Robotics laboratories want to study how people gesture and how they pick up small, light things between thumb and fingertip. For that they need a five-fingered robotic hand of adult size, a right hand, shown and used on a small table stand. It should move much as a human hand does. Visitors will touch it, so an unpowered joint must give way when it is pushed. The hand must unbolt from its stand at the wrist and go onto a light robot arm, with a single cable to the outside. A stop button beside the bench supply cuts the motors' power, and the hand must not lose its position when that happens.

It works indoors, dry and at room temperature, a few hours a day. Five are wanted each year. It is a premium instrument, in which motion and size count for more than cost. The maker is a precision engineering firm with its own machining and assembly. Its suppliers offer gear cutting, sheet work, casting, moulding, printing, heat treatment, surface finishing and electronics.

| Target | Value |
|---|---|
| Moving joints | 20, of which 14 commanded independently, every fingertip among them |
| Wrist face to middle fingertip, straight | 165 to 205 mm |
| Width of a finger | 22 mm at most |
| Finger bend at knuckle / middle joint / tip joint | at least 70° / 100° / 70°; tip also 15° backward |
| Fan between index and little finger | at least 40° |
| Thumb's travel across the palm | at least 105° |
| Full travel of any joint | within 0.7 s |
| Load held in a pinch, without time limit | 0.05 kg |
| Mass of hand / hand with stand | 500 g / 1.8 kg at most |
| Stand | base within 200 x 200 mm; stands free with the hand upright, leaning or level; can be bolted to four M4 threads on a 156 mm square |
| Supply and control | 6 V DC, serial link |

# The design

**What the pinch asks of each joint**

The load weighs 0.49 N. Two rubber pads at an assumed friction of 0.7 hold it when each presses with 0.49 / (2 x 0.7) = 0.35 N. I take links of 45, 30 and 25 mm beyond a middle knuckle 85 mm above the wrist, which gives 185 mm in all. The pad's centre is 17 mm beyond the tip joint.

The thumb's travel across the palm is the hardest case. At the outer end of its swing the straight thumb still leans 30° toward the fingertips, so its pad lies 22 + (42 + 30 + 17) x cos 30° = 99 mm from that axis. With the hand level, that pad may carry the load's whole weight, 0.49 x 0.099 = 0.049 N m, and the thumb's own weight adds about 0.065 N m (an estimate). The drive must hold about 0.115 N m continuously and still cover its travel in 0.7 s.

**Sharing fourteen motors among twenty joints**

Every fingertip needs its own motor, because a flat pinch bends it backward while the middle joint closes. Five motors go to the thumb and eight to the fingers' middle and tip joints. One is left for spreading. The four knuckles must therefore follow the middle joints, and three fingers must spread together while the middle finger stays straight.

Motors in a forearm would lighten the fingers, but fourteen two-way pulls mean 28 strands through a wrist that has to unbolt with one cable. The motors go into the hand.

**A reducer inside the joint**

A 15 mm coreless motor with its encoder is 18.2 mm long. Set along the joint's axis beside a 5.3 mm gear stack, it needs 23.5 mm before any bearing, and a finger may be 22 mm wide. So the motor lies along the link and turns the corner through a crown gear. A single-start worm would do that too, but it would lock against a visitor's push.

The motor gives 0.59 mN m continuously and runs free at 12,800 rpm, or 76,800°/s. With 0.92 efficiency in each of four stages, 0.115 N m needs about 270:1, and 120° in 0.7 s allows at most 448:1. A 9:54 crown stage and three planetary stages (sun 17, planets 16, ring 49) give 351:1 with the ring fixed. Where the ring is the output they give 345:1. The rated torque is 0.00059 x 345 x 0.92⁴ = 0.146 N m.

All three planetary stages share one ring 5.3 mm wide. The gears are 42CrMo4 at about 30 HRC, with the planets hardened to 50. The last planets are 2 mm wide, against 0.75 mm in the others, because they carry the whole joint torque.

**Knuckles that follow by rope**

A rigid link between middle joint and knuckle would lose its lever. An arm of 7 mm swung through 112° is down to 7 x cos 56° = 3.9 mm at each end. A crossed rope on drums of 7 and 10 mm radius keeps the ratio constant and gives 78.4° at the knuckle.

At stall torque times ratio, 0.535 N m, a strand pulls 0.535 / 0.007 = 76 N. A 0.5 mm Dyneema cord should break at about 430 N. Its ends are eyes round bollards, so there are no knots, and a set screw reached from the back of the hand tensions both strands.

The rope pulls just outside one bearing of the middle joint, which raises 76 N to 89 N there. A 2 x 5 x 1.5 ball bearing is rated at about 50 N static, so a bronze bush of the same size takes that seat in the four fingers.

**Fingertips**

An 8 x 15.9 mm motor fits across the middle link. Two spur stages and a planetary one give 37/7 x 49/7 x (1 + 43/11) = 182:1, or 0.098 N m rated. With the load's whole weight on the pad, the pinch needs 0.49 x 17 = 8 N mm. No encoder fits behind this motor, so a magnetic one reads the tip joint itself.

**Thumb twist round a motor**

The thumb's bending motor lies on the twist axis, inside a steel spindle in two bronze bushes. Ball bearings to go round it would be about 21 mm across, and this link is 20 mm wide. At peak, 11.4 N at the pad puts 11.4 x 75.4 / 9.5 = 90 N on the front bush, or 90 / (16 x 4) = 1.4 MPa. The twist motor works through 73:1.

**Spreading from one motor**

A motor at the wrist drives a long toothed sector on the ring finger at 395:1. Three links and a rocker carry the motion to index and little finger. With the ring finger at 15° they stand at 13° and 31° on opposite sides, a fan of 44°.

**Palm, leads and board**

Two 1.5 mm aluminium plates, 17 mm apart, hold the spread bearings. At the roots of the three spreading fingers the bend and spread axes cross in an open window, and the leads pass there, where movement changes their length least. One board carries fourteen motor bridges and the serial link. A separate 0.5 A feed from ahead of the stop button keeps controller and encoders alive.

**How it is made**

At five a year no mould or die pays. Links are milled from 7075-T6, which suits thin walls and M1.6 threads. Palm plates and stand are 6061-T6. Gears are cut from bar, and the internal rings are milled and then broached. Motors, bearings, tip encoders, pins, screws and connectors are bought.

**A stand that does not tip**

In the level setting, the hand and its load (0.64 kg) have their centre about 108 mm behind the pivot. The post itself stands 45 mm behind the base's middle, so this is 45 + 108 - 90 = 63 mm outside the base, and 0.64 x 63 = 40 kg mm. The 180 mm square, 12 mm base plate weighs about 0.96 kg and resists with 0.96 x 90 = 86 kg mm. In steel it would weigh 2.8 kg.

That leaves 46 kg mm. The level fingertips reach 45 + 19 + 185 - 90 = 159 mm beyond the base, so a visitor who presses on them with 46 / 159 = 0.29 kg can tip it over. Where visitors touch the hand, its stand must be bolted down. Four M4x10 cap screws come in the box for this: the base is 3.5 mm thick under their heads, so they reach 6.5 mm into the threads below.

**Assembly and service**

Most bearings and the motors' pinions are bonded first. Each gear stack is built on a slave pin, which the joint's own shaft pushes out. The three spreading fingers go onto the palm plate complete, and the middle one is built up on its root there; then their leads are threaded and clamped. Thumb, wrist, board and back plate follow. The back plate lifts off its pivot pins for access to the board, and the ropes are tensioned without dismantling.

**Check against the brief**

- Joints and motors: met, 20 and 14.
- Length: met, 185 mm. Finger width: met, 20 mm; only the thumb's base is wider, about 32 mm with its twist motor. Whether the 22 mm limit covers it too must be asked of the buyer.
- Bend: met, 78°, 112° and 80°, with 20° backward. Fan: met, 44°. Thumb: met, 120°.
- These ranges don't all combine. Fingers close fully only when unspread, and the controller must keep the digits apart.
- Travel time: to be tested. The slowest takes 120 / 219 = 0.55 s unloaded. With 0.115 N m against it all the way, of 0.39 N m at stall, it would take 0.55 / (1 - 0.115 / 0.39) = 0.78 s. The loaded time must be worked out over the real path, and the ratio lowered if it stays above 0.7 s.
- Pinched load: met by calculation, with about 0.115 of 0.148 N m used at the worst joint. Pad friction is to be tested.
- Giving way when pushed: to be tested. The push that each joint needs has first to be worked out from its motor's friction, which the gears multiply.
- Hand mass: missed, about 590 g against 500 g. Before release, the links, housings and steel rings must together be made 90 g lighter, which is about a third of their weight. How thin their walls and rims can be at peak torque has still to be worked out, and the model doesn't have this reduction yet.
- Hand with stand: met, 0.59 + 0.96 for the base + about 0.08 for post, arm and screws = 1.63 kg, against 1.8 kg. The specified 1,540 g counts the hand at its 500 g limit.
- Stand: met, 180 x 180 mm, free-standing with a factor of two, and four M4 holes on 156 mm.
- Wrist: met for unbolting, with four M2.5 screws on 12 x 14 mm and one cable. An adapter to the robot arm's flange isn't in the model yet; the buyer must name the arm.
- Supply, link and stop: to be tested, as the board's circuit is not drawn yet. All motors stalled could draw up to 14 x 0.48 = 6.7 A from a 5 A feed, so the controller must lower their duty to keep the sum under 5 A. So far it is only specified to lower the duty of each motor that stays stalled, not to watch the sum.

Weak spots that remain:
- The spread has no stop of its own at its open end; the little finger's pulley meets the palm plates there. Whether its rim withstands the drive's stall torque, 0.00155 x 395 = 0.61 N m, must be worked out before release.
- Curled and spread, the middle fingertip can't open alone past the index finger; the buyer has still to say whether gestures need this.
- The joints are unsealed.
- The encoders are incremental, so each axis homes against a stop at power-up.
- Motor, bearing and cord figures are catalogue values to confirm before ordering, and one strand should be pulled to its break.

design.py (build123d, millimetres) builds the pieces and their assembly, and ends with product, the parts list, where each made piece names the folder of its shop programs. Its other words: bodies: what moves as one, the first standing still; joins: how the copies of a body hold; joints: a tree, each at 0 in the pose drawn; flexible: thin and springy; loops: pins that close a linkage; couples: gears, screws, belts and cables; cables: drawn only; order: each copy with the way it comes from, and how far; show: about six seconds of the product at work; yearly: how many are made in a year; spec: the ratings, loads, sizes and flows of such a product; drives: what moves each axis; tools: tool points with their payload; tolerances: datums, sizes and fits that matter, by piece. Part 1 of 4:

FILE: design.py
"""Five-fingered research hand with 20 joints and 14 motors, on its stand."""

import math
from collections import defaultdict

from build123d import *


# Hand frame: x toward the thumb, y toward the back of the hand, z from the wrist face to the fingertips.
# A link has the same directions about the joint that carries it, and bends about x.
# Side A of a digit looks toward the little finger, side B toward the thumb.

spread_pose = 8.5
pip_pose = {"index": 108, "middle": 105.5, "ring": 108, "little": 106}
dip_pose = 75
opposition_pose, swing_pose, twist_pose, thumb_mp_pose, thumb_tip_pose = 27, 45, 45, 42, 33

# Ranges, degrees
spread_range, pip_range = (0, 15), (0, 112)
dip_range = (-20, 80)  # backward travel
opposition_range, swing_range, twist_range = (0, 120), (-10, 60), (0, 45)
thumb_mp_range = (0, 90)
overrun = 1.5  # from each end of the twist's range to its stop
dip_stop, swing_stop = dip_range[0] - 2, swing_range[1] + 2

# Fasteners and bearings
PITCH = {1.6: 0.35, 2: 0.4, 2.5: 0.45, 3: 0.5, 5: 0.8}
CLEAR = {1.6: 1.8, 2: 2.2, 2.5: 2.7, 3: 3.4, 5: 5.5}
SUNK_HEAD = {1.6: 3, 2: 3.8, 5: 9.3}  # rim of an ISO 7046 head
COUNTERSINK = {1.6: 3.6, 2: 4.4, 5: 10.4}  # ISO 15065
lead_in = 0.15
pin_d, pin_run, pin_slip = 2, 2.05, 2.02  # pins; bores that run on them; bores that slide or are bonded on them
bearing_d, bearing_w, bearing_shoulder = 5, 1.5, 4  # 682, 2 x 5 x 1.5
short_pin_l = 3  # the tip joint's planet pins and its ring's dowels
AXLES = (4, 5, 14, 18, 20)  # lengths of the g6 pins, which slide into bearings and bushes
land_r, end_float = 1.5, 0.05  # a boss that bears on a bearing's inner ring only, and its play
small_bore, small_d = 1.5, 4  # 681X, 1.5 x 4 x 1.2
small_w = 1.2
large_bore, large_d, large_bearing_w, large_land_r = 3, 7, 2, 2.1  # 618/3, 3 x 7 x 2, at knuckles and idlers: 130 N static, against 81 N from the rope at peak torque
tip_bore, tip_bearing_d, tip_bearing_w, tip_shoulder_d, tip_land_r = 5, 8, 2, 7.2, 2.9  # MR85, 5 x 8 x 2, on side A of each tip joint
fork_bush_bore = 2.03  # a bronze bush of a 682's sizes takes the rope's pull at each finger's middle joint
retained = 0.03  # play of a ring that is set in retaining compound
seat_d, small_seat_d, large_seat_d = bearing_d + retained, small_d + retained, large_d + retained
bonded_journal, small_journal = pin_d - retained, small_bore - 0.01

# Motors
motor_d, motor_l, motor_room = 15, 18.2, 15.2  # 1516 with its encoder
motor_pilot, motor_screw_r, motor_shaft, motor_shaft_l = 6, 5, 1.5, 4.9
motor_holes = 6  # threads in its face, so that its lead can look any way
encoder_flat, lead_back = 5.5, 1.9  # the ribbon leaves a flat on the encoder, and folds back there within the case's diameter
flat_share = 0.1  # depth of a motor shaft's flat, over its diameter
tip_motor_d, tip_motor_l = 8, 15.9  # 0816, without an encoder
twist_motor_d, twist_motor_l, twist_encoder_l = 10, 24.4, 8.5  # 1016 with its encoder
small_shaft, tip_shaft_l, twist_shaft_l = 1, 1, 2.3  # their shafts are ordered to length, with a flat
tip_encoder_d, tip_encoder_l, magnet_d, magnet_l = 8, 3, 3, 2  # RM08 and its magnet, on each tip joint's axis
bond = 0.05  # play of a bonded seat

# Main reducer: crown stage and three planetary stages, 351:1 with the ring fixed and 345:1 with the ring as output
module, backlash = 0.3, 0.03
pinion_z, crown_z, sun_z, planet_z, ring_z = 9, 54, 17, 16, 49
pinion_w, pinion_shift = 2.6, 0.3
crown_flank = 30  # half the angle of the cutter for the crown teeth
crown_play, crown_barrel_r, crown_crest, crown_heel = 0.035, 3, 0.15, 0.4  # play a flank; the flanks' lengthwise radius; their crest and the teeth's inner end, inside the rolling circle
pinion_tip = 0.04  # added to a shifted pinion's addendum: contact ratio 1.17 or more, and over 1 with all the play taken up
planet_angle, spur_angle = 20, 25  # pressure angles
planet_r = module * (sun_z + planet_z) / 2
stage_ratio = 1 + ring_z / sun_z
planet_w, last_planet_w = 0.75, 2  # the last stage carries the joint's whole torque
carrier_t, carrier_r = 0.7, 6.6
last_carrier_bore_r, last_carrier_sunk = 3.3, 0.6
bush_seat, bush_d = 3, 3.02
shim_bore, shim_d, shim_t = 3.05, 6, 0.15  # DIN 988
ring_a, ring_b, ring_r = -5.8, -0.5, 10
motor_x = 1.3
crown_r, crown_hub_r, crown_back = 8.9, 3.8, 4
crown_pitch_x = motor_x + module * (pinion_z / 2 + pinion_shift)
wall_z, motor_z = -10.3, -12.3  # the motor's wall and face, from the joint

# Tip, twist and spread gears
small_z, large_z, twist_z = 7, 40, 89  # 73:1 at the twist
tip_wheel_z, tip_z, tip_sun_z = 37, 49, 11  # two spur stages and a planetary one, 182:1 at each tip
tip_ring_z = tip_sun_z + 2 * planet_z
tip_stage_ratio = 1 + tip_ring_z / tip_sun_z
small_pinion_w, large_w, tip_gear_w, shaft_teeth_w, tip_teeth_w = 0.9, 0.8, 0.75, 1.5, 1
tip_sun_w, tip_ring_w, tip_ring_r, gear_gap = 0.9, 1, 7.9, 0.15
journal_d, journal_hole, journal_way = 1.52, 1.55, 2.1
twist_journals, tip_journals = (1.6, 1.4), (2.6, 0.9)  # lengths at the teeth and at the spline
spread_crown_z, spread_pinion_z, sector_z = 56, 7, 444  # 395:1 in all
spread_land_h = 0.1  # the spread crown stands on its bearing's inner ring, which sets the mesh

# Finger
first_l, second_l, third_l, dip_y = 45, 30, 25, 2
link_a, link_b, link_back, link_palm = -7.8, 10, 10, -9
outer_a, inner_a, inner_b, outer_b = -10, -8, 7.2, 8.3  # side plates and pulleys
edge = 1
cap_z, split_z = 10.8, 25
frame_z = split_z - first_l
arm_r, arm_a, arm_b0, arm_b1, arm_nose = 9, -6, 4.2, 6, 5
ear_in, ear_out, ear_r, ear_land = 4.5, 7.7, 3.5, 7.95
stud_d, stud_seat, stud_thread, stud_neck_d, stud_neck_l = large_bore - 0.01, 7.3, 2, 1.45, 0.9  # a knuckle's studs, and the floor in the ear that each is drawn against
stud_key, stud_key_depth, stud_hole_depth = 1.5, 1.3, 1.7
cap_screws = [(7.9, 7.6), (-5.3, -6.9)]
ribbon_t, ribbon_w = 0.6, 3.85
wires_d = 0.8  # a tip motor's lead: six loose wires of 0.4 (AWG 32) in two rows; under a clamp they lie in one row, in a sleeve as thick as a ribbon
wire_d, lead_notch, lead_notch_r = 0.4, (2.6, 10.5), 1.5  # one row of them crosses the tip motor's rear, and turns in through the pulley plate
lead_way, lead_hole, lead_hole_d = (7.6, -6.6), (3.9, 10.1), 1.5  # its ways through the first and the middle link
ribbon_slot_z = 15.2
ribbon_way_w, ribbon_way_y = 5.2, -8.2  # open channel by which the motor cap slides over the folded ribbon
window_d, window_z = 10, 18
rope_d, mp_rope_r, pip_rope_r, idler_rope_r, idler_z = 0.5, 10, 7, 5.3, -13.5
groove_a, groove_b, rope_flange, mp_rim_r = -9.4, -8.4, 0.4, 10.5
strand_x = {1: groove_b - 0.25, -1: groove_a + 0.25}  # the strand that opens the knuckle, on the back, and the one that closes it
bollard_r, long_bollard_l, rope_slot = 0.8, 4.4, 1  # each strand ends in two eyes, which lie round bollards
rope_bend_r = 4  # each strand leaves its drum on a tangent arc of eight rope diameters
slider_z, slider_head_t = -6.1, 0.8
slider_y, slider_tail, slider_w, slider_nose_r = 1.7, 3.9, 2.4, 1.5  # its bollard travels from y = 2.05 to 0.35
# Each anchor: its drum's radius, its bollard
ANCHORS = {"Knuckle pulley": (mp_rope_r, (-5, 5), 185), "Rope slider": (mp_rope_r, (slider_y, slider_z), 275), "Pulley plate": (pip_rope_r, (6.1, 2.2), 20)}
slider_slot, slider_floor, slider_play, adjuster_x, adjuster_l = (-3.8, 4), -5.2, 0.05, -6.4, 4
pulley_screws = [(6.1, -2.5), (6.1, 4.4), (-5.3, -6)]
pulley_window_d, pulley_window_r, pulley_windows = 5, 6.6, (280, 90, 180)
middle_palm, middle_end, socket_r, plate_r, dip_r = -6, 21.5, 9.4, 7.6, 8
middle_back_end, dip_socket_r = 24.5, 8.75
middle_screws, middle_dowel = [(-3.8, 18), (5.9, 11)], (-3.9, 13.8)
cheek_dowel, cheek_dowel_l, cheek_dowel_seat = (6.9, 18.6), 10, 2.7  # a second dowel, through the window in the ring's tail, keeps the tip joint's two bearings in line
plate_eye, plate_eye_d = (6.7, 14.3), 1.5
hub_a, hub_b, hub_step, hub_small_r = -6.6, 4.7, 2.4, 6.2
hub_hole, hub_hole_d = (-0.7, 2), 8
hub_waist_d, hub_waist_y = 5, 5.7  # that hole is narrower between the bearings
tip_bearing_x, cheek_boss_r, hub_recess_r = -4.2, 5, 5.3  # side A's bearing stands in a boss of the cheek, inside the hub
tip_encoder_x, magnet_x = -9.5, -6.1  # the encoder's back, clear of the next finger's tip, and the magnet's face
tip_carrier_r, tip_planet_ways = 6, (90, 210, 330)  # side B of the hub carries the planets
block_floor, block_boss = 5.4, 4.5
tip_sun_x = hub_b + end_float
tip_face_x = tip_sun_x + tip_sun_w + tip_gear_w
tip_ring_dowels, tip_ring_lug_r = [(8.1, 15.6), (8.1, 21.3)], 1.9
tip_x, tip_w, pad_z, tongue_w, tongue_t, tongue_end = 0.3, 16, 10, 8, 2.5, 19.5
pad_screws, pad_bevel = [12.5, 17], 2
pad_palm, pad_lean, pad_r, pad_t = -6, 10, 10.5, 1
pad_taper = (0.16, 0.09)  # the pad narrows with the cap, toward the back and toward the tip
side_groove_y, side_groove_w, side_groove_depth, cross_groove_w, cross_groove_depth = 0.8, 1.2, 0.5, 1.5, 0.8
tip_plate_y, tip_plate_z, tip_plate_w, tip_plate_l, tip_plate_t, tip_plate_pitch = 1, 12.8, 9, 5.2, 1.2, 4.6
root_half, root_core, root_rear, root_cheek, lever_t = 8.3, 4.3, -8, 8, 3.4
root_cheek_r, root_window = 4.7, 3.4
root_lock_z = -5.2  # second screw of the middle finger's root, against turning
lead_pad_l, lead_pad_w, lead_pad_t, lead_squeeze = 6.4, 3.8, 1, 0.2
clamp_z, clamp_x, clamp_t, clamp_half, clamp_depth, clamp_channel = -10.5, 4.9, 1.2, 7, 4.4, 6.6
clamp_gap = ribbon_t + lead_pad_t - lead_squeeze

# Palm
finger_pitch = 20.5
knuckles = {"index": (finger_pitch, 75), "middle": (0, 85), "ring": (-finger_pitch, 75), "little": (-2 * finger_pitch, 60)}
levers = {"index": [22], "middle": [], "ring": [22, 30], "little": [15]}
palm_half, plate_t, lug_r = 8.5, 1.5, 3.3
palm_left, palm_right = knuckles["little"][0] - lug_r, knuckles["index"][0] + lug_r
rocker_at, rocker_arm, rocker_closed, rocker_t = (0, 53), 9, 33.5, 2
link_t, link_w, link_y, lever_boss_y = 1.2, 5.2, -7.1, -7
posts, post_d, post_thread = [(-39, 36.7), (-29, 20.5), (7.7, 43.7), (-4.7, 66.3)], 4.5, 4.5
palm_windows = [(-27.4, 32.7, 18), (-7.5, 57.3, 11), (8.5, 57.3, 11)]
wrist_a, wrist_b, wrist_h, wrist_x = -23, 7, 20.5, -5
wrist_screws = [(wrist_x + dx, z) for dx in (-6, 6) for z in (3, 17)]
wrist_lug, rim_screws, foot_screws = (-19.2, 21.1), [(-15.5, 2.6), (4.3, 2.6)], [(4.6, -5), (4.6, 2)]
foot_heel, foot_dowel = 1.2, (2.9, -1.3)  # the shoulder and the dowel that locate the foot plate
cradle_y, cradle_screw_x = -10.4, -20.2
screw_way_d = 3.2  # for the spread motor's face screws and their key
spread_pilot_depth = 3.2  # through the motor's wall and the round corner of the crown's pocket
spread_z, spread_y, wrist_floor, wrist_top = 9, -1, -3.8, 6.6
sector_y, sector_t, sector_screws, sector_span = 7, 1.2, [-17.5, -26], (-4.5, 16)
clamp_at, clamp_lean, clamp_w, clamp_back, clamp_l, cable_d = (-38.6, 26.7), 18, 11, 8.2, 14.5, 7.5
shoe_w, shoe_l, shoe_r, shoe_top, shoe_dimple, shoe_squeeze = 5, 8, 4, 4.7, 0.5, 0.5
board_y, board_t = 2.2, 0.8
board_screws = [(7.4, 24.6), (-4, 41.6), (20.3, 45)]
board_foot_r, board_foot_roots = 2.2, [(5.4, 24.6), (-4, 36.5), (20.3, 40.2)]  # each foot runs from the opposition housing to its screw
board_shelf_x = 10.2  # the first foot runs on under the thumb's lead clamp
# Each socket: x, z and the direction of its mouth
sockets = {"index": (16.2, 53.5, 90), "middle": (4.2, 59.5, 90), "ring": (-5.5, 56.9, 180), "little": (-2.5, 48.1, 270),
           "thumb": (-1.7, 35.5, 270), "thumb base": (7.5, 33.7, 0), "wrist": (-1.6, 26.5, 270)}
socket_ways, socket_pitch, socket_w, socket_h, socket_rear, socket_mouth = 12, 0.8, 11.8, 1.75, -1.25, 1.5  # Hirose DF52, wire to board, side entry
plug_w, plug_out, plug_in = 10.8, 1.35, 2
host_ways, host_pitch, host_size, host_at = 7, 1.5, (6, 14.1, 2), (-12.4, 35.75)  # Molex Pico-Lock 1.5
thumb_clamp_at, thumb_layers = (11.65, 25.4), 4  # the thumb's four leads lie flat on one another there
guard_y, guard_t = board_y + board_t + thumb_layers * ribbon_t + lead_pad_t - lead_squeeze, 0.6

# Thumb
thumb_x, thumb_y, swing_z, saddle_l, thumb_l = 19, -9, 11.3, 22, 42
opposition_z = 28.2  # where the reducer's own x = 0 lies
saddle_boss_r, opposition_ring_r, foot_z, foot_t = motor_d / 2, 9.2, -0.5, 1.5
liner_bore, liner_d, liner_l, liner_seat = 15.1, 16.04, 2, 16
twist_bore, twist_seat, twist_bush_l, twist_shoulder, twist_floor = 16, 17, 4, 16.3, 11.6  # the twist's two bushes and their seats
spindle_d, spindle_bore, spindle_z = twist_bore - 0.03, motor_d + 0.1, twist_floor + 0.1
spindle_notch_w, bush_notch_w, notch_h = 5, 11, 2.4  # for the bending motor's ribbon
base_pad_x, base_pad_half, base_pad_r = 8.95, 3.8, 1.4  # the base swells beside the rear bush, into pockets in its two plates
cover_play, register_play = 0.15, 0.03  # round those swellings; the twist housing's pocket is a register, which lines up the twist pinion's two journals
tongue_in, tongue_out = -9, 9.35  # inner faces of the swing ring's tongues
opposition_arm_r = 8.6  # clears the twist lid's nose
collar_t = 1.9
stop_r, stop_slot_w = 6.5, 2.3  # the opposition's stop pin and its slot
foot_pin_slip, foot_recess_d, foot_recess = 3.02, 8, 0.4  # a 618/3 in the foot plate takes that stop's force; its pin's seat and its room in the saddle
housing_a, housing_half, housing_tab = -7, 9, (21.2, 38.6)
housing_screws, housing_set_x = [(16.3, 36), (21.2, 36)], 5.6
tail_screws, tail_dowels = [(16.2, 5.8), (21.6, 2.9)], [(16.2, 2.6), (21.6, 6.2)]
base_in, base_out, base_half, base_plate_t, cover_t = -9.7, 10.4, 8.4, 1.8, 1.4
lid_in, nose_in = -9.2, -9
base_heel, base_end, lid_inside, lid_end, lid_nose, tail_end = 3.8, 17.6, 20.4, 21.8, 25, 11.1
base_screws, lid_screws = [(8.3, 6.9), (4.6, 9.7)], [(6.7, 8.2), (-11.6, -10.6)]
lid_dowel = (6.9, -7.5)
twist_mesh, twist_motor_way, twist_wall, swing_relief = 175, 258, 1.2, 8.6

# Stand
base_w, base_t, base_corner, base_bevel, base_rim = 180, 12, 14, 10, 4
base_hole_at = 78
post_y, post_w, post_d_y, post_corner, post_shoulder, post_slot = -45, 20, 28, 4, 27, 16
pivot_h, arm_t, post_slot_w, index_r = 35, 6, 6.06, 10
pivot_bore, pivot_d, pivot_l = 4, 3.96, 16
clip_groove_d, clip_groove_w, clip_d, clip_t = 3.2, 0.65, 7, 0.6  # DIN 6799
bracket_w, bracket_t, bracket_top, bracket_tip = 19, 2.5, 20, -14
pivot_y, pivot_z = -67, -19  # the stand's pivot in the hand frame

X, Y, Z = Vector(1, 0, 0), Vector(0, 1, 0), Vector(0, 0, 1)
UP = (Align.CENTER, Align.CENTER, Align.MIN)
CUT, KEEP = Mode.SUBTRACT, Mode.INTERSECT


def polar(r, angle, centre=(0, 0)):
    return centre[0] + r * math.cos(math.radians(angle)), centre[1] + r * math.sin(math.radians(angle))


def bearing_of(a, b):
    """Direction from a to b, in degrees."""
    return math.degrees(math.atan2(b[1] - a[1], b[0] - a[0]))


def meeting(a, ra, b, rb, hand):
    """Where two circles cross, to the left (1) or right (-1) of the line from a to b."""
    d = math.dist(a, b)
    return polar(ra, bearing_of(a, b) + hand * math.degrees(math.acos((ra**2 + d**2 - rb**2) / (2 * ra * d))), a)


def centres(pinion, wheel):
    """Centre distance of a shifted pinion and its wheel."""
    return module * ((pinion + wheel) / 2 + pinion_shift)


def about_dip(at):
    """A place on the middle link, seen from the tip joint."""
    return at[0] - dip_y, at[1] - second_l


# Places that follow from the gears' centre distances and from the linkage
dip_at = (dip_y, second_l)
tip_shaft_at = polar(centres(small_z, tip_z), -80, dip_at)
tip_motor_at = (dip_y, tip_shaft_at[1] - math.sqrt(centres(small_z, tip_wheel_z) ** 2 - (tip_shaft_at[0] - dip_y) ** 2))
tip_planets_at = [polar(centres(tip_sun_z, planet_z), way) for way in tip_planet_ways]
twist_shaft_at = polar(centres(small_z, twist_z), twist_mesh)
twist_motor_at = polar(centres(small_z, large_z), twist_motor_way, twist_shaft_at)
spread_x = knuckles["ring"][0] + math.sqrt(centres(spread_pinion_z, sector_z) ** 2 - (knuckles["ring"][1] - spread_z) ** 2)
notched_l = math.dist(polar(rocker_arm, 90 - rocker_closed, rocker_at), (finger_pitch, rocker_at[1]))
spread_plane = spread_y + motor_x  # where the spread crown's own x = 0 lies; its x runs toward the palm
saddle_top = opposition_z + arm_a - swing_z
pad_centre = (pad_palm + (third_l - pad_r - pad_z) * math.tan(math.radians(pad_lean)) + pad_r / math.cos(math.radians(pad_lean)), third_l - pad_r)


# ---------------------------------------------------------------- sketch and hole helpers


def side(x):
    """Sketch plane with (y, z) at x; it extrudes toward +x."""
    return Plane.YZ.offset(x)


def level(y):
    """Sketch plane with (x, z) at y; it extrudes toward -y."""
    return Plane.XZ.offset(-y)


def station(z):
    return Plane.XY.offset(z)


def block(u0, u1, v0, v1, r=0, mode=Mode.ADD):
    with Locations(((u0 + u1) / 2, (v0 + v1) / 2)):
        if r:
            RectangleRounded(abs(u1 - u0), abs(v1 - v0), r, mode=mode)
        else:
            Rectangle(abs(u1 - u0), abs(v1 - v0), mode=mode)


def disc(at, r, mode=Mode.ADD):
    with Locations(tuple(at)):
        Circle(r, mode=mode)


def outline(*points, mode=Mode.ADD):
    """A polygon; a third number rounds that corner."""
    if sum(a[0] * b[1] - a[1] * b[0] for a, b in zip(points, points[1:] + points[:1])) < 0:
        points = points[::-1]
    face = Face(Wire.make_polygon([p[:2] for p in points]))
    for p in points:
        if len(p) > 2:
            face = face.fillet_2d(p[2], [face.vertices().sort_by_distance(p[:2])[0]])
    add(face, mode=mode)


def round_off(sketch, r, *corners):
    """Rounds the corners of a sketch that lie nearest to the given places."""
    fillet([sketch.vertices().sort_by_distance(at)[0] for at in corners], r)


def taper(a, ra, b, rb, mode=Mode.ADD):
    """Two circles and the tangents that join them."""
    way, lean = bearing_of(a, b), math.degrees(math.acos((ra - rb) / math.dist(a, b)))
    p = [polar(ra, way + lean, a), polar(ra, way - lean, a), polar(rb, way - lean, b), polar(rb, way + lean, b)]
    rim = [Edge.make_three_point_arc(p[0], polar(ra, way + 180, a), p[1]), Edge.make_line(p[1], p[2]), Edge.make_three_point_arc(p[2], polar(rb, way, b), p[3]), Edge.make_line(p[3], p[0])]
    add(Face(Wire(rim)), mode=mode)


def hole(at, way, d, depth, mouth=0):
    """A round hole from at along way; mouth is the diameter of its 90 degree countersink."""
    with Locations(Plane(origin=at, z_dir=way)):
        Cylinder(d / 2, depth, align=UP, mode=CUT)
        if mouth:
            Cone(mouth / 2, d / 2, (mouth - d) / 2, align=UP, mode=CUT)


def fit_hole(at, way, d, depth):
    hole(at, way, d, depth, d + 2 * lead_in)


def blind_seat(at, way, d, depth):
    """A reamed seat for a pin, with the drill's room under it."""
    fit_hole(at, way, d, depth)
    hole(at, way, pin_d - 0.2, depth + 0.6)


def sunk_hole(at, way, size, depth):
    hole(at, way, CLEAR[size], depth, COUNTERSINK[size])


def tapped(at, way, size, depth):
    """A blind thread, with the tap drill's room under it."""
    hole(at, way, size, depth)
    hole(at, way, size - PITCH[size], depth + 2 * PITCH[size])


def bearing_seat(at, way, wall, depth=bearing_w):
    """Seat of a 682 bearing; the shoulder touches its outer ring only."""
    hole(at, way, bearing_shoulder, wall)
    fit_hole(at, way, seat_d, depth)


def land(at, way, gap, r=land_r):
    """A boss across the gap to a bearing's inner ring."""
    with Locations(Plane(origin=at, z_dir=way)):
        Cylinder(r, gap - end_float, align=UP)


def motor_mount(face, way, across):
    """Pilot and two screws of a 1516 motor whose face lies at face and whose shaft points along way."""
    wall = wall_z - motor_z
    hole(face, way, motor_pilot + bond, wall)
    for s in (-1, 1):
        sunk_hole(Vector(face) + way * wall + across * s * motor_screw_r, -way, 1.6, wall)


def turned(*profile):
    """Revolves an (r, z) profile about z."""
    revolve(Plane.XZ * Face(Wire.make_polygon(profile)), Axis.Z)


# ---------------------------------------------------------------- teeth


def half_tooth(z, pressure, r, thin):
    """Half the angle that an involute tooth spans at radius r, in degrees."""
    a = math.radians(pressure)
    b = math.acos(min(module * z / 2 * math.cos(a) / r, 1))
    return math.degrees((math.pi * module / 2 - thin) / (module * z) + math.tan(a) - a - math.tan(b) + b)


def tip_r(z):
    return module * (z / 2 + 1) + pinion_tip * (z <= tip_sun_z)


def thinning(pressure, shift):
    return backlash - 2 * shift * module * math.tan(math.radians(pressure))


def gear_face(z, pressure=spur_angle, teeth=None, shift=0):
    """A spur gear with a tooth on +x; teeth, a range of tooth numbers, gives a sector of it."""
    root, tip = module * (z / 2 - 1.25 + shift), tip_r(z)
    foot = max(root, module * z / 2 * math.cos(math.radians(pressure)))
    thin, rim = thinning(pressure, shift), []
    for k in teeth or range(z):
        on = lambda r, s, k=k: polar(r, 360 * k / z + s * half_tooth(z, pressure, r, thin))
        for s in (-1, 1):
            flank = [on(foot, s), on((2 * foot + tip) / 3, s), on(tip, s)][::-s]
            rim.append(Edge.make_line(flank[0], flank[2]) if z > 80 else Edge.make_three_point_arc(*flank))
            if foot > root:
                rim.append(Edge.make_line(on(root, s), on(foot, s)))
        rim.append(Edge.make_line(on(tip, -1), on(tip, 1)))
        if not teeth or k < teeth[-1]:
            rim.append(Edge.make_line(on(root, 1), on(root, -1, k + 1)))
    if teeth:
        rim += [Edge.make_line((0, 0), on(root, -1, teeth[0])), Edge.make_line((0, 0), on(root, 1))]
    face = Face(Wire(rim))
    return face if face.normal_at().Z > 0 else -face


def sector_face(z, teeth, blank):
    """Some teeth of a gear, or the blank that they are hobbed from."""
    if not blank:
        return gear_face(z, teeth=teeth)
    half = half_tooth(z, spur_angle, module * (z / 2 - 1.25), backlash)
    first, last = (polar(tip_r(z), 360 * k / z + s * half) for k, s in ((teeth[0], -1), (teeth[-1], 1)))
    middle = polar(tip_r(z), 180 * (teeth[0] + teeth[-1]) / z)
    return Face(Wire([Edge.make_line((0, 0), first), Edge.make_three_point_arc(first, middle, last), Edge.make_line(last, (0, 0))]))


def toothed_hole(z, pressure, radii, thin):
    """Corners of a broached hole with a tooth gap on +x."""
    flank = [(r, half_tooth(z, pressure, r, thin)) for r in radii]
    return [polar(r, 360 * k / z + s * a) for k in range(z) for s in (-1, 1) for r, a in flank[::-s]]


def ring_teeth(z=ring_z, shift=0):
    r = module * (z / 2 + shift)
    return toothed_hole(z, planet_angle, [r - 0.8 * module, r + 0.2 * module, r + 1.25 * module], thinning(planet_angle, shift) - 2 * backlash)


def spline(z, pressure, shift=0):
    """Takes a pinion's teeth, turned down to half their height, 0.01 tight."""
    r = module * (z / 2 + shift)
    return toothed_hole(z, pressure, [r - 1.1 * module, r - 0.5 * module, r - 0.01], thinning(pressure, shift) + 0.01)


def d_bore(d):
    """Corners of the broached hole for a motor shaft with a flat."""
    r, flat = d / 2 + 0.02, d / 2 - flat_share * d + 0.02
    start = math.degrees(math.acos(flat / r))
    return [polar(r, start + (360 - 2 * start) * k / 16) for k in range(17)]


# ---------------------------------------------------------------- gears


def make_motor_pinion(z=pinion_z, width=pinion_w, shaft=motor_shaft):
    with BuildPart() as p:
        with BuildSketch():
            add(gear_face(z, shift=pinion_shift))
            outline(*d_bore(shaft), mode=CUT)
        extrude(amount=width)
    return p.part


def make_small_pinion():
    return make_motor_pinion(small_z, small_pinion_w, small_shaft)


def rolling_r(z):
    """Where pinion and crown roll on each other: there the crown's flanks have the pinion's own base pitch."""
    return module * z / 2 * math.cos(math.radians(spur_angle)) / math.cos(math.radians(crown_flank))


pinion_half_tooth = rolling_r(pinion_z) * math.radians(half_tooth(pinion_z, spur_angle, rolling_r(pinion_z), thinning(spur_angle, pinion_shift)))
crown_floor = motor_x + rolling_r(pinion_z) + (pinion_half_tooth + crown_play) / math.tan(math.radians(crown_flank))  # a gap's apex, at the crest
crown_tips, crown_relief, crown_bevel = crown_pitch_x - module, crown_floor + 0.1, 0.2
crown_rim = [(crown_r - crown_bevel, crown_tips), (crown_r, crown_tips + crown_bevel * math.tan(math.radians(crown_flank)))]  # the tips are bevelled where they would come to a point


def crown_inner_r(z):
    return rolling_r(z) - crown_heel


def crown_apex(z, r):
    """Floor of a tooth gap at radius r: it falls away to both sides of the crest."""
    fall = crown_barrel_r - math.sqrt(crown_barrel_r**2 - (r - rolling_r(z) + crown_crest) ** 2)
    return crown_floor + fall / math.sin(math.radians(crown_flank))


def crown_gap(z):
    """One tooth gap, on +x, between two barrelled flanks."""
    crest = rolling_r(z) - crown_crest
    with BuildPart(mode=Mode.PRIVATE) as gap:
        with BuildSketch(station(crown_tips - module)):
            block(crown_inner_r(z) - 0.1, crown_r + 0.1, -3 * module, 3 * module)
        extrude(amount=crown_back - crown_tips)
        for s in (-1, 1):
            across, down = polar(1, crown_flank)
            with BuildSketch(Plane(origin=(crest, 0, crown_floor), x_dir=(0, s * across, down), z_dir=(0, s * down, -across))) as tooth:
                disc((crown_barrel_r, 0), crown_barrel_r)
            extrude(tooth.sketch, crown_back, both=True, mode=CUT)
    return gap.part


def make_crown_gear(z=crown_z, splined=True):
    """Its z is the link's x. The teeth face the hub, where the motor pinion runs. On the rolling circle they are the pinion's own rack, and they are barrelled
    along their length, so that they bear at mid-face with 0.06 of backlash."""
    inner_r, top, gap = crown_inner_r(z), crown_back + spread_land_h * (not splined), crown_gap(z)
    with BuildPart() as p:
        turned((0, ring_b), (crown_hub_r, ring_b), (crown_hub_r, crown_relief), (inner_r, crown_relief), (inner_r, crown_tips), *crown_rim, (crown_r, crown_back), (0, crown_back))
        if not splined:
            land((0, 0, crown_back), Z, spread_land_h + end_float)
        with PolarLocations(0, z):
            add(gap, mode=CUT)
        with BuildSketch(station(ring_b)):
            if splined:
                outline(*spline(sun_z, planet_angle))
            else:
                Circle(pin_d / 2)
        extrude(amount=top - ring_b, mode=CUT)
    return p.part


def make_spread_crown():
    return make_crown_gear(spread_crown_z, splined=False)


sun_w, last_sun_w = planet_w + 2 * end_float, last_planet_w + 2 * end_float
first_sun_stub = crown_back - ring_b
sun_bush_l, first_sun_bush_l, last_sun_bush_l = sun_w + carrier_t, sun_w + first_sun_stub + shim_t, last_sun_w + carrier_t


def make_sun(width=sun_w, stub=carrier_t):
    """Full teeth for the planets, then the same teeth turned down as a spline."""
    with BuildPart() as p:
        extrude(gear_face(sun_z, planet_angle), width)
        with BuildSketch(station(width)):
            add(gear_face(sun_z, planet_angle))
            Circle(module * sun_z / 2, mode=KEEP)
        extrude(amount=stub)
        hole((0, 0, 0), Z, bush_seat, width + stub)
    return p.part


def make_first_sun():
    return make_sun(stub=first_sun_stub)


def make_last_sun():
    return make_sun(last_sun_w)


def make_sun_bush(length=sun_bush_l):
    """Pressed into a sun."""
    r = bush_d / 2
    with BuildPart() as p:
        turned((pin_run / 2, 0), (r - lead_in, 0), (r, lead_in), (r, length), (pin_run / 2, length))
    return p.part


def make_first_sun_bush():
    """Its end stands out of the crown gear and centres the shim."""
    return make_sun_bush(first_sun_bush_l)


def make_last_sun_bush():
    return make_sun_bush(last_sun_bush_l)


def make_planet(width=planet_w):
    with BuildPart() as p:
        extrude(gear_face(planet_z, planet_angle), width)
        hole((0, 0, 0), Z, pin_run, width)
    return p.part


def make_last_planet():
    """Its pin comes in blind, so the bore has a lead-in."""
    with BuildPart() as p:
        add(make_planet(last_planet_w))
        fit_hole((0, 0, 0), Z, pin_run, last_planet_w)
    return p.part


def make_carrier():
    with BuildPart() as p:
        with BuildSketch():
            Circle(carrier_r)
            outline(*spline(sun_z, planet_angle), mode=CUT)
        extrude(amount=carrier_t)
        with BuildSketch(station(carrier_t)):
            with PolarLocations(planet_r, 3):
                Circle(pin_d / 2)
        extrude(amount=planet_w + end_float)
    return p.part


last_pin_l = ring_a + last_planet_w - link_a - last_carrier_sunk


def make_last_carrier():
    """Its pins slide through a fork's arm into the last planets, until it seats in the arm's recess."""
    with BuildPart() as p:
        with BuildSketch():
            Circle(carrier_r)
            Circle(last_carrier_bore_r, mode=CUT)
        extrude(amount=carrier_t)
        with BuildSketch(station(carrier_t)):
            with PolarLocations(planet_r, 3):
                Circle(pin_d / 2)
        extrude(amount=last_pin_l)
        chamfer(p.edges().group_by(Axis.Z)[-1], lead_in)
    return p.part


def make_large_gear(z=large_z):
    with BuildPart() as p:
        with BuildSketch():
            add(gear_face(z))
            outline(*spline(small_z, spur_angle, pinion_shift), mode=CUT)
        extrude(amount=large_w)
    return p.part


def make_tip_wheel():
    return make_large_gear(tip_wheel_z)


def make_pinion_shaft(teeth_w=shaft_teeth_w, journals=twist_journals):
    """Second pinion of the twist drive, with the large gear's spline and two journals."""
    r, seat = journal_d / 2, teeth_w + large_w
    start, end = -journals[0], seat + journals[1]
    with BuildPart() as p:
        extrude(gear_face(small_z, shift=pinion_shift), seat)
        with BuildSketch(station(teeth_w)):
            Circle(module * small_z)
            Circle(module * (small_z / 2 + pinion_shift), mode=CUT)
        extrude(amount=large_w, mode=CUT)
        turned((0, start), (r - lead_in, start), (r, start + lead_in), (r, end - lead_in), (r - lead_in, end), (0, end))
    return p.part


def make_tip_pinion():
    """Second pinion of a tip drive; its long journal passes freely through the tip ring, into the middle block."""
    return make_pinion_shaft(tip_teeth_w, tip_journals)


def make_tip_gear():
    """Splined on the tip sun."""
    with BuildPart() as p:
        with BuildSketch():
            add(gear_face(tip_z))
            outline(*spline(tip_sun_z, planet_angle, pinion_shift), mode=CUT)
        extrude(amount=tip_gear_w)
    return p.part


def make_tip_sun():
    """Hardened like a planet, it runs greased on the tip joint's ground pin."""
    with BuildPart() as p:
        extrude(gear_face(tip_sun_z, planet_angle, shift=pinion_shift), tip_sun_w)
        with BuildSketch(station(tip_sun_w)):
            add(gear_face(tip_sun_z, planet_angle, shift=pinion_shift))
            Circle(module * (tip_sun_z / 2 + pinion_shift), mode=KEEP)
        extrude(amount=tip_gear_w)
        hole((0, 0, 0), Z, pin_run, tip_sun_w + tip_gear_w)
    return p.part


def make_tip_ring():
    """Fixed internal gear of a tip joint, on two dowels in the middle block. Its x and y are that link's y and z, about the joint."""
    (back, far), (_, near), (y, z) = map(about_dip, (*tip_ring_dowels, tip_shaft_at))
    r = tip_ring_lug_r
    with BuildPart() as p:
        with BuildSketch():
            Circle(tip_ring_r)
            outline((0, 0), polar(tip_ring_r, 235), (y - r, z - r, r), (back - r, z - r, 1), (back - r, far), (back + r, far), (back + r, near), polar(tip_ring_r, 0))
            disc((back, far), r)
            outline(*ring_teeth(tip_ring_z, pinion_shift), mode=CUT)
        extrude(amount=tip_ring_w)
        hole((y, z, 0), Z, journal_way, tip_ring_w)
        for at in tip_ring_dowels:
            hole((*about_dip(at), 0), Z, pin_slip, tip_ring_w)
    return p.part


twist_gear_w, twist_hub_r = 1.4, 8.6
twist_teeth = range(math.floor((twist_mesh - twist_range[1]) * twist_z / 360) - 1, math.ceil(twist_mesh * twist_z / 360) + 2)
twist_margin = half_tooth(twist_z, spur_angle, module * (twist_z / 2 - 1.25), backlash) + overrun
twist_stops = (360 * twist_teeth[0] / twist_z - twist_margin, 360 * twist_teeth[-1] / twist_z + twist_range[1] + twist_margin)


def make_twist_gear(blank=False):
    """A collar on the twist spindle, with a toothed sector. It is bonded with the lid in place, against a feeler and the stop."""
    with BuildPart() as p:
        with BuildSketch():
            Circle(twist_hub_r)
            add(sector_face(twist_z, twist_teeth, blank))
        extrude(amount=twist_gear_w)
        hole((0, 0, 0), Z, twist_bore, twist_gear_w)
    return p.part


sector_teeth = range(round((sector_span[0] - 90) * sector_z / 360), round((sector_span[1] - 90) * sector_z / 360))
sector_holes = [(5.7, -57.5, 13), (4, -44.5, 9.5), (2.6, -34.5, 7), (2.6, -21.7, 3)]


def make_sector_gear(blank=False):
    """Its x and y are the ring finger root's x and z."""
    inner = module * (sector_z / 2 - 3)
    first, last = (polar(inner, 360 * k / sector_z) for k in (sector_teeth[0], sector_teeth[-1]))
    with BuildPart() as p:
        with BuildSketch():
            add(sector_face(sector_z, sector_teeth, blank))
            Circle(inner - 1, mode=CUT)
            outline(first, last, (4.5, -13, 2.5), (-3.5, -13, 2.5))
            taper(polar(inner - 2.5, sector_span[0] - 88), 1.8, polar(inner - 2.5, sector_span[1] - 93), 1.8)
            for x, y, d in sector_holes:
                disc((x, y), d / 2, CUT)
        extrude(amount=sector_t)
        for z in sector_screws:
            sunk_hole((0, z, 0), Z, 1.6, sector_t)
    return p.part


spread_foot, spread_seat_end, spread_teeth_y = wrist_floor - bearing_w, spread_plane - ring_b, sector_y - 0.3
spread_teeth_w, spread_neck_d, spread_seat_d, spread_seat_l = 1.7, 1.4, 2.015, 2
spread_collar_d, spread_collar_t = 3, 0.6


def make_spread_pinion():
    """Its z is the hand's y: lower journal, the crown's short seat and its collar, a neck for the hob, teeth and the upper journal.
    The crown is pressed up to the collar with 1.3 kN at most, while a split plate backs the collar, so that the neck carries nothing."""
    r, low, top, teeth_end = spread_seat_d / 2, bonded_journal / 2, palm_half + small_w, spread_teeth_y + spread_teeth_w
    seat, collar, collar_end = spread_seat_end - spread_seat_l, spread_collar_d / 2, spread_seat_end + spread_collar_t
    with BuildPart() as p:
        turned((0, spread_foot), (low - lead_in, spread_foot), (low, spread_foot + lead_in), (low, seat), (r, seat), (r, spread_seat_end), (collar, spread_seat_end), (collar, collar_end),
               (spread_neck_d / 2, collar_end), (spread_neck_d / 2, teeth_end), (small_journal / 2, teeth_end), (small_journal / 2, top - lead_in), (small_journal / 2 - lead_in, top), (0, top))
        with BuildSketch(station(spread_teeth_y)):
            add(gear_face(spread_pinion_z, shift=pinion_shift))
        extrude(amount=spread_teeth_w)
    return p.part


# ---------------------------------------------------------------- finger


def link_section():
    """Outline of the first link, across it."""
    outline((link_a, link_palm), (link_b, link_palm), (link_b, link_back - edge), (link_b - edge, link_back), (link_a + edge, link_back), (link_a, link_back - edge))


def fork_holes():
    """Bearing seats in both arms of a fork; in arm A, the recess and the pin holes for the last carrier."""
    bearing_seat((link_a, 0, 0), X, arm_a - link_a)
    bearing_seat((arm_b1, 0, 0), -X, arm_b1 - arm_b0)
    with BuildSketch(side(link_a)) as recess:
        Circle(carrier_r + 0.1)
        Circle(last_carrier_bore_r - 0.1, mode=CUT)
    extrude(recess.sketch, last_carrier_sunk, mode=CUT)
    for k in range(3):
        fit_hole((link_a + last_carrier_sunk, *polar(planet_r, 120 * k)), X, pin_slip, arm_a - link_a - last_carrier_sunk)
    motor_mount((motor_x, 0, motor_z), Z, Y)


def make_gear_frame(idler=True, rear=frame_z, bore=motor_room):
    """Front half of a first link, about the joint that it drives: motor seat and fork."""
    with BuildPart() as p:
        with BuildSketch(station(rear)):
            link_section()
        extrude(amount=wall_z - rear)
        for x0, x1 in ((link_a, arm_a), (arm_b0, arm_b1)):
            with BuildSketch(side(x0)) as arm:
                Circle(arm_r)
                block(link_palm, link_back, wall_z, 0)
                block(0, link_back, 0, arm_nose)
                round_off(arm, 3.2, (math.sqrt(arm_r**2 - arm_nose**2), arm_nose))
            extrude(amount=x1 - x0)
        with BuildSketch(station(wall_z)):
            outline((link_a, link_back - edge), (link_a + edge, link_back), (link_a, link_back))
        extrude(amount=arm_r - wall_z, mode=CUT)
        hole((motor_x, 0, rear), Z, bore, motor_z - rear)
        fork_holes()
        if idler:
            with Locations(Plane(origin=(link_a, 0, idler_z), z_dir=-X)):
                Cylinder(large_land_r, link_a - inner_a, align=UP)
                Cylinder((large_bore - retained) / 2, link_a - outer_a, align=UP)
            for x, y in cap_screws:
                tapped((x, y, frame_z), Z, 1.6, 4.4)
            hole((*lead_way, frame_z), Z, CLEAR[1.6], wall_z - frame_z)
    return p.part


def make_fork_bush():
    """Bonded in arm A of a finger's fork, beside the rope's drum."""
    bore, r = fork_bush_bore / 2, bearing_d / 2
    with BuildPart() as p:
        turned((bore, 0), (r - lead_in, 0), (r, lead_in), (r, bearing_w), (bore + lead_in, bearing_w), (bore, bearing_w - lead_in))
    return p.part


def make_thumb_frame():
    """A gear frame with the seat of the twist spindle round its motor. Its palm side is relieved, so that it clears the opposition housing at any twist."""
    rear = lid_nose + 0.2 - thumb_l
    corner = (motor_x - swing_relief * math.tan(math.radians(twist_range[1] / 2)), -swing_relief)
    with BuildPart() as p:
        add(make_gear_frame(False, rear, twist_bore))
        with BuildSketch(station(rear)):
            outline((link_b + 1, -swing_relief), (*corner, swing_relief), polar(10, 180 - twist_range[1], corner), (link_a - 2, link_palm - 1), (link_b + 1, link_palm - 1))
        extrude(amount=motor_z - rear, mode=CUT)
    return p.part


cap_floor, cap_head = 12.8, 1.8

def make_motor_cap():
    """Rear half of a first link, about the knuckle: it covers the motor and carries the two ears, each with a seat and a thread for its stud."""
    with BuildPart() as p:
        with BuildSketch(station(cap_z)):
            link_section()
        extrude(amount=split_z - cap_z)
        for s in (-1, 1):
            with BuildSketch(side(s * ear_in)):
                Circle(ear_r)
                block(-ear_r, ear_r, 0, cap_z)
            extrude(amount=s * (ear_out - ear_in))
            land((s * ear_out, 0, 0), s * X, ear_land + end_float - ear_out, large_land_r)
        with BuildSketch(station(cap_floor)):
            disc((motor_x, 0), motor_room / 2)
            taper((motor_x, 0), 1.6, (lead_way[0] - 0.2, lead_way[1] + 0.2), 1.6)
            block(motor_x - ribbon_way_w / 2, motor_x + ribbon_way_w / 2, ribbon_way_y, 0, 1.45)
        extrude(amount=split_z - cap_floor, mode=CUT)
        with BuildSketch(station(cap_z)):
            block(-3, 4.2, -4.5, 3, 2.2)
        extrude(amount=cap_floor - cap_z, mode=CUT)
        hole((motor_x, link_back, window_z + 0.5), -Y, window_d, 5)
        hole((link_a, 0, window_z + 0.5), X, window_d, 4)
        with BuildSketch(level(link_palm)):
            with Locations((motor_x, ribbon_slot_z)):
                SlotOverall(9, 3.4)
        extrude(amount=-3.4, mode=CUT)
        for s in (-1, 1):
            fit_hole((s * ear_land, 0, 0), -s * X, large_bore, ear_land - stud_seat)
            hole((s * stud_seat, 0, 0), -s * X, stud_thread, stud_seat - ear_in)
        for x, y in cap_screws:
            hole((x, y, cap_z), Z, 3.2, cap_head)
            hole((x, y, cap_z), Z, CLEAR[1.6], split_z - cap_z)
    return p.part


stud_journal_l, stud_l = link_b - stud_seat, link_b - ear_in
stud_key_r = (stud_key + 0.04) / math.sqrt(3)  # to the socket's corners


def make_knuckle_stud():
    """Shoulder stud: it goes in through its bearing, is centred in the ear and is drawn against the seat's floor with 0.2 N m.
    Its 500 N of preload keep that floor closed under the rope's whole pull, which takes 265 N."""
    r, neck, thread, start = stud_d / 2, stud_neck_d / 2, stud_thread / 2, -stud_journal_l - stud_neck_l
    with BuildPart() as p:
        turned((0, 0), (r, 0), (r, lead_in - stud_journal_l), (r - lead_in, -stud_journal_l), (neck, -stud_journal_l), (neck, start), (thread, start), *shank(stud_thread, stud_l))
        hole((0, 0, 0), -Z, stud_key, stud_hole_depth)
        with BuildSketch():
            RegularPolygon(stud_key_r, 6)
        extrude(amount=-stud_key_depth, mode=CUT)
    return p.part


def make_root(finger):
    """Gimbal block of a knuckle, with the window for the leads, the slot for the rope's slider and the lever that spreads the finger."""
    pins = levers[finger]
    with BuildPart() as p:
        with BuildSketch(side(inner_a)):
            outline((root_half, 6.2, 1), (root_half, root_rear, 1.5), (-7, root_rear, 1.5), (-7, -4), (4, -4), (4, 6.2))
        extrude(amount=link_b - inner_a)
        with BuildSketch(side(-root_core)):
            outline((4, 2.4), (-root_half, 2.4, 1), (-root_half, -4), (4, -4))
        extrude(amount=2 * root_core)
        with BuildSketch(side(root_cheek)):
            Circle(root_cheek_r)
            block(-root_cheek_r, root_cheek_r, -root_cheek_r, 0)
            block(0, root_cheek_r, -root_cheek_r, root_cheek_r)
        extrude(amount=link_b - root_cheek)
        with BuildSketch(level(0)):
            block(-clamp_half, clamp_half, clamp_z - clamp_depth / 2, root_rear)
            if pins:
                taper((0, clamp_z - 0.5), 5, (0, -pins[-1]), 3)
                block(-10, 10, root_rear, 0, mode=CUT)
            if finger == "index":
                disc((0, -16.2), 2.5, CUT)
        extrude(amount=lever_t)
        if finger == "ring":
            with BuildSketch(level(sector_y)):
                for z in sector_screws:
                    disc((0, z), 2)
            extrude(amount=sector_y)
            for z in sector_screws:
                tapped((0, sector_y, z), -Y, 1.6, 4.4)
        with BuildSketch(station(root_rear)):
            block(-root_window, root_window, -3.3, 3.3, 2.2)
        extrude(amount=3 - root_rear, mode=CUT)
        fit_hole((link_b, 0, 0), -X, large_seat_d, link_b - root_cheek)
        with BuildSketch(side(inner_a)):
            with Locations((sum(slider_slot) / 2, slider_z)):
                SlotOverall(slider_slot[1] - slider_slot[0], slider_w + 2 * slider_play)
        extrude(amount=slider_floor - inner_a, mode=CUT)
        hole((adjuster_x, root_half, slider_z), -Y, 2, root_half - slider_slot[1] + 1)
        for y, z in pulley_screws:
            tapped((inner_a, y, z), X, 1.6, 3.6)
        for s in (-1, 1):
            hole((s * clamp_x, 0, clamp_z), -Y, 1.6, lever_t)
            if pins:
                land((0, s * root_half, 0), s * Y, palm_half - root_half)
                fit_hole((0, s * (palm_half - end_float), 0), -s * Y, pin_slip, palm_half - 3)
            else:
                hole((0, s * root_half, 0), -s * Y, 2, root_half - 3)
        if pins:
            with BuildSketch(level(-lever_t)):
                for length in pins:
                    disc((0, -length), 2.3)
            extrude(amount=-lever_boss_y - lever_t)
        for length in pins:
            fit_hole((0, 0, -length), -Y, pin_d, -lever_boss_y)
        if not pins:
            with BuildSketch(level(palm_half)):
                block(-root_core, root_core, root_rear + 1.5, 2.4)
            extrude(amount=palm_half - root_half)
            with BuildSketch(level(-root_half)):
                block(-root_core, root_core, -4, 1.4)
            extrude(amount=palm_half - root_half)
            hole((0, palm_half, 0), -Y, 2, 2 * palm_half)
            hole((0, palm_half, root_lock_z), -Y, 2, palm_half - 3)
    return p.part


def make_index_root():
    return make_root("index")


def make_middle_root():
    return make_root("middle")


def make_ring_root():
    return make_root("ring")


def make_little_root():
    return make_root("little")


def make_lead_clamp():
    """A bridge over a finger's two leads. When its legs are down, the pad under it is squeezed by a fifth."""
    with BuildPart() as p:
        with BuildSketch():
            RectangleRounded(2 * clamp_half, clamp_depth, 1)
        extrude(amount=clamp_gap + clamp_t)
        with BuildSketch():
            Rectangle(clamp_channel, 2 * clamp_depth)
        extrude(amount=clamp_gap, mode=CUT)
        for s in (-1, 1):
            sunk_hole((s * clamp_x, 0, clamp_gap + clamp_t), -Z, 1.6, clamp_gap + clamp_t)
    return p.part


def make_lead_pad():
    """Rubber sheet, bonded under a lead clamp or the plug guard."""
    with BuildPart() as p:
        with BuildSketch():
            RectangleRounded(lead_pad_l, lead_pad_w, 0.8)
        extrude(amount=lead_pad_t)
    return p.part


def groove_floor(rope_r):
    return rope_r - rope_d / 2 - 0.025


rope_way_r, eye_way_r = groove_floor(rope_bend_r) + rope_slot / 2, bollard_r + rope_slot / 2


def rope_bend(anchor, sense):
    """The arc on which a strand runs from its bollard onto its drum, in that sense: its centre, and its first and last angle."""
    drum, bollard, way = ANCHORS[anchor]
    height = Vector(bollard).dot(Vector(polar(1, way))) - eye_way_r - rope_way_r
    onto = way + sense * math.degrees(math.acos(height / (drum - rope_bend_r)))
    return polar(drum - rope_bend_r, onto), way, onto


def rope_way(anchor, sense, leg=-1):
    """Middle of the slot for the inner (-1) or outer (1) leg of that strand's eye: beside the bollard, and where its arc begins and ends. Neither leg passes an edge."""
    bollard, (centre, _, onto) = ANCHORS[anchor][1], rope_bend(anchor, sense)
    way = bearing_of(centre, bollard) + sense * math.degrees(math.acos((rope_way_r - leg * eye_way_r) / math.dist(centre, bollard)))
    return polar(leg * eye_way_r, way, bollard), polar(rope_way_r, way, centre), polar(rope_way_r, onto, centre)


def rope_way_outline(anchor, sense):
    centre, way, onto = rope_bend(anchor, sense)
    start, bend, end = rope_way(anchor, sense)
    SlotArc(Edge.make_three_point_arc(bend, polar(rope_way_r, (way + onto) / 2, centre), end), rope_slot)
    taper(start, rope_slot / 2, bend, rope_slot / 2)


PULLEY_WAYS = [("Rope slider", 1), ("Knuckle pulley", -1)]


def strand_floor(sense):
    """Floor of a strand's slot in the knuckle pulley."""
    return strand_x[sense] - rope_d / 2


def make_knuckle_pulley():
    """Its x and y are the root's y and z. The closing strand's eye lies round a bollard in a pocket;
    the opening strand runs into the first window, where the slider's nose stands."""
    floor = groove_floor(mp_rope_r)
    with BuildPart() as p:
        turned((0, outer_a), (mp_rim_r, outer_a), (mp_rim_r, groove_a), (floor, groove_a), (floor, groove_b), (mp_rim_r, groove_b), (mp_rim_r, inner_a), (0, inner_a))
        for angle in pulley_windows:
            hole((*polar(pulley_window_r, angle), outer_a), Z, pulley_window_d, inner_a - outer_a)
        for anchor, sense in PULLEY_WAYS:
            with BuildSketch(station(inner_a)):
                bollard, inner, outer = ANCHORS[anchor][1], rope_way(anchor, sense), rope_way(anchor, sense, 1)
                outline(bollard, *inner[:2], outer[1], outer[0])
                disc(rope_bend(anchor, sense)[0], rope_way_r, CUT)
                rope_way_outline(anchor, sense)
                taper(outer[0], rope_slot / 2, outer[1], rope_slot / 2)
                disc(bollard, bollard_r + rope_slot)
                disc(bollard, bollard_r, CUT)
            extrude(amount=strand_floor(sense) - inner_a, mode=CUT)
        fit_hole((0, 0, inner_a), -Z, large_seat_d, inner_a - outer_a)
        for u, v in pulley_screws:
            sunk_hole((u, v, outer_a), Z, 1.6, inner_a - outer_a)
    return p.part


slider_neck = inner_a - slider_play
slider_top = slider_neck - rope_slot - slider_head_t


def make_rope_slider():
    """Holds the opening strand's eye on a headed bollard. It lies in the root's slot, with its tail under the pulley."""
    face, head = inner_a + slider_play, slider_top + slider_head_t
    with BuildPart() as p:
        turned((0, slider_top), (slider_nose_r, slider_top), (slider_nose_r, head), (bollard_r, head), (bollard_r, slider_neck), (0, slider_neck))
        with BuildSketch(station(slider_neck)):
            Circle(slider_nose_r)
            Rectangle(2 * slider_tail, slider_w, mode=KEEP)
        extrude(amount=slider_floor - slider_play - slider_neck)
        with BuildSketch(station(face)):
            outline((0, -slider_w / 2), (0, slider_w / 2), (-slider_tail, slider_w / 2, 0.8), (-slider_tail, -slider_w / 2, 0.8))
        extrude(amount=slider_floor - slider_play - face)
    return p.part


def make_idler():
    """Its z is the link's x; the groove takes two strands side by side."""
    floor, rim = groove_floor(idler_rope_r), idler_rope_r + rope_flange
    with BuildPart() as p:
        turned((0, outer_a), (rim, outer_a), (rim, groove_a), (floor, groove_a), (floor, groove_b), (rim, groove_b), (rim, inner_a), (0, inner_a))
        fit_hole((0, 0, outer_a), Z, large_seat_d, inner_a - outer_a)
    return p.part


def tail(start):
    """The middle link's body from start to the tip joint, whose hub it follows on the back."""
    block(middle_palm, link_back, start, middle_end)
    block(dip_y, link_back, middle_end, middle_back_end)
    disc(dip_at, dip_socket_r, CUT)


def middle_section():
    """Side outline of the middle link's body: it clears the fork through the whole bend."""
    lean = pip_range[1] - 90
    tail(arm_nose + 0.3)
    Circle(socket_r, mode=CUT)
    touch = polar(socket_r, 90 - lean)
    outline((0, 0), touch, polar(20, 180 - lean, touch), (-20, 0), mode=CUT)


def middle_holes(x, way, depth, dowel=pin_slip, screw=CLEAR[1.6], mouth=0):
    hole((x, *middle_dowel), way, dowel, depth)
    for y, z in middle_screws:
        hole((x, y, z), way, screw, depth, mouth)


def make_ring_gear():
    """Internal gear with its tail: the core of a middle link."""
    with BuildPart() as p:
        with BuildSketch(side(ring_a)):
            Circle(ring_r)
            tail(0)
            outline(*ring_teeth(), mode=CUT)
            disc(tip_motor_at, tip_motor_d / 2 + 0.1, CUT)
            block(-1.9, link_back - edge, 13, 20.5, 1.6, CUT)  # lightens the tail
        extrude(amount=ring_b - ring_a)
        hole((ring_a, *lead_hole), X, lead_hole_d, ring_b - ring_a)
        middle_holes(ring_a, X, ring_b - ring_a)
    return p.part


def back_bevel(x, s, y=link_back):
    """Takes the edge off between a link's back and its side at x, which looks toward s."""
    with BuildSketch() as corner:
        outline((x, y), (x - s * edge, y), (x, y - edge))
    extrude(corner.sketch, second_l + dip_r, both=True, mode=CUT)


def make_middle_block():
    """Holds the tip motor, whose face stops under the corner of the gear pocket, the tip ring and one journal of the tip pinion. The nose beside that journal is the fingertip's back stop."""
    with BuildPart() as p:
        with BuildSketch(side(ring_b)):
            middle_section()
        extrude(amount=inner_b - ring_b)
        with BuildSketch(side(block_floor)):
            outline((-2.2, 0), (-2.2, 16.5, 2), (-3, 19.5), (-3.4, 26), (12, 26), (12, 13.4), (4.2, 13.4, 1), (4.2, 11.3), (5.6, 8.5), (5.6, 0))
            disc(tip_shaft_at, tip_r(tip_wheel_z) + 0.25)
        extrude(amount=inner_b - block_floor, mode=CUT)
        with BuildSketch(side(block_boss)):
            outline((-2.8, 28), (-2.8, 19.5, 1.6), tip_motor_at, (4.2, 13.4), (12, 13.4), (12, 28))
        extrude(amount=block_floor - block_boss, mode=CUT)
        with BuildSketch(side(hub_step + 0.3)):
            block(tip_shaft_at[0], link_back, middle_end - 1.2, middle_back_end)
            disc(dip_at, hub_small_r + 0.24, CUT)
            taper(tip_shaft_at, 1.6, (tip_shaft_at[0] + 1, middle_end - 1.2), 1.6)
        extrude(amount=block_boss - hub_step - 0.3)
        hole((ring_b, *tip_motor_at), X, tip_motor_d + retained, tip_face_x - ring_b)
        for at in tip_ring_dowels:
            blind_seat((block_boss, *at), -X, pin_d, short_pin_l - tip_ring_w)
        fit_hole((ring_b, *cheek_dowel), X, pin_d, block_boss - ring_b)
        hole((block_boss, *tip_shaft_at), -X, journal_hole, block_boss - hub_step - 0.3)
        middle_holes(ring_b, X, inner_b - ring_b, pin_slip, 1.6)
        hole((ring_b, *lead_hole), X, lead_hole_d, block_floor - ring_b)
        back_bevel(inner_b, 1)
    return p.part


def make_cheek():
    """Side A of a middle link, out to the tip joint, whose bearing it takes from inside and whose encoder from outside."""
    with BuildPart() as p:
        with BuildSketch(side(inner_a)):
            middle_section()
        extrude(amount=ring_a - inner_a)
        with BuildSketch(side(inner_a)):
            block(middle_palm, link_back, middle_end - 1, second_l)
            disc(dip_at, dip_r)
        extrude(amount=hub_a - 0.2 - inner_a)
        with BuildSketch(side(inner_a)):
            disc(tip_motor_at, tip_motor_d / 2 + 0.1)
            taper(tip_motor_at, lead_hole_d / 2, lead_hole, lead_hole_d / 2)
        extrude(amount=ring_a - inner_a, mode=CUT)
        middle_holes(inner_a, X, ring_a - inner_a)
        hole((inner_a, *cheek_dowel), X, pin_slip, ring_a - inner_a)
        land((inner_a, *dip_at), X, tip_bearing_x - inner_a, cheek_boss_r)
        hole((inner_a, *dip_at), X, tip_shoulder_d, tip_bearing_x - inner_a)
        fit_hole((tip_bearing_x - end_float, *dip_at), -X, tip_bearing_d + retained, tip_bearing_w - end_float)
        fit_hole((inner_a, *dip_at), X, tip_encoder_d + bond, tip_encoder_x + tip_encoder_l - inner_a)
        back_bevel(inner_a, -1)
    return p.part


plate_window, plate_end = (0.3, 7.5), (1, 22.5)
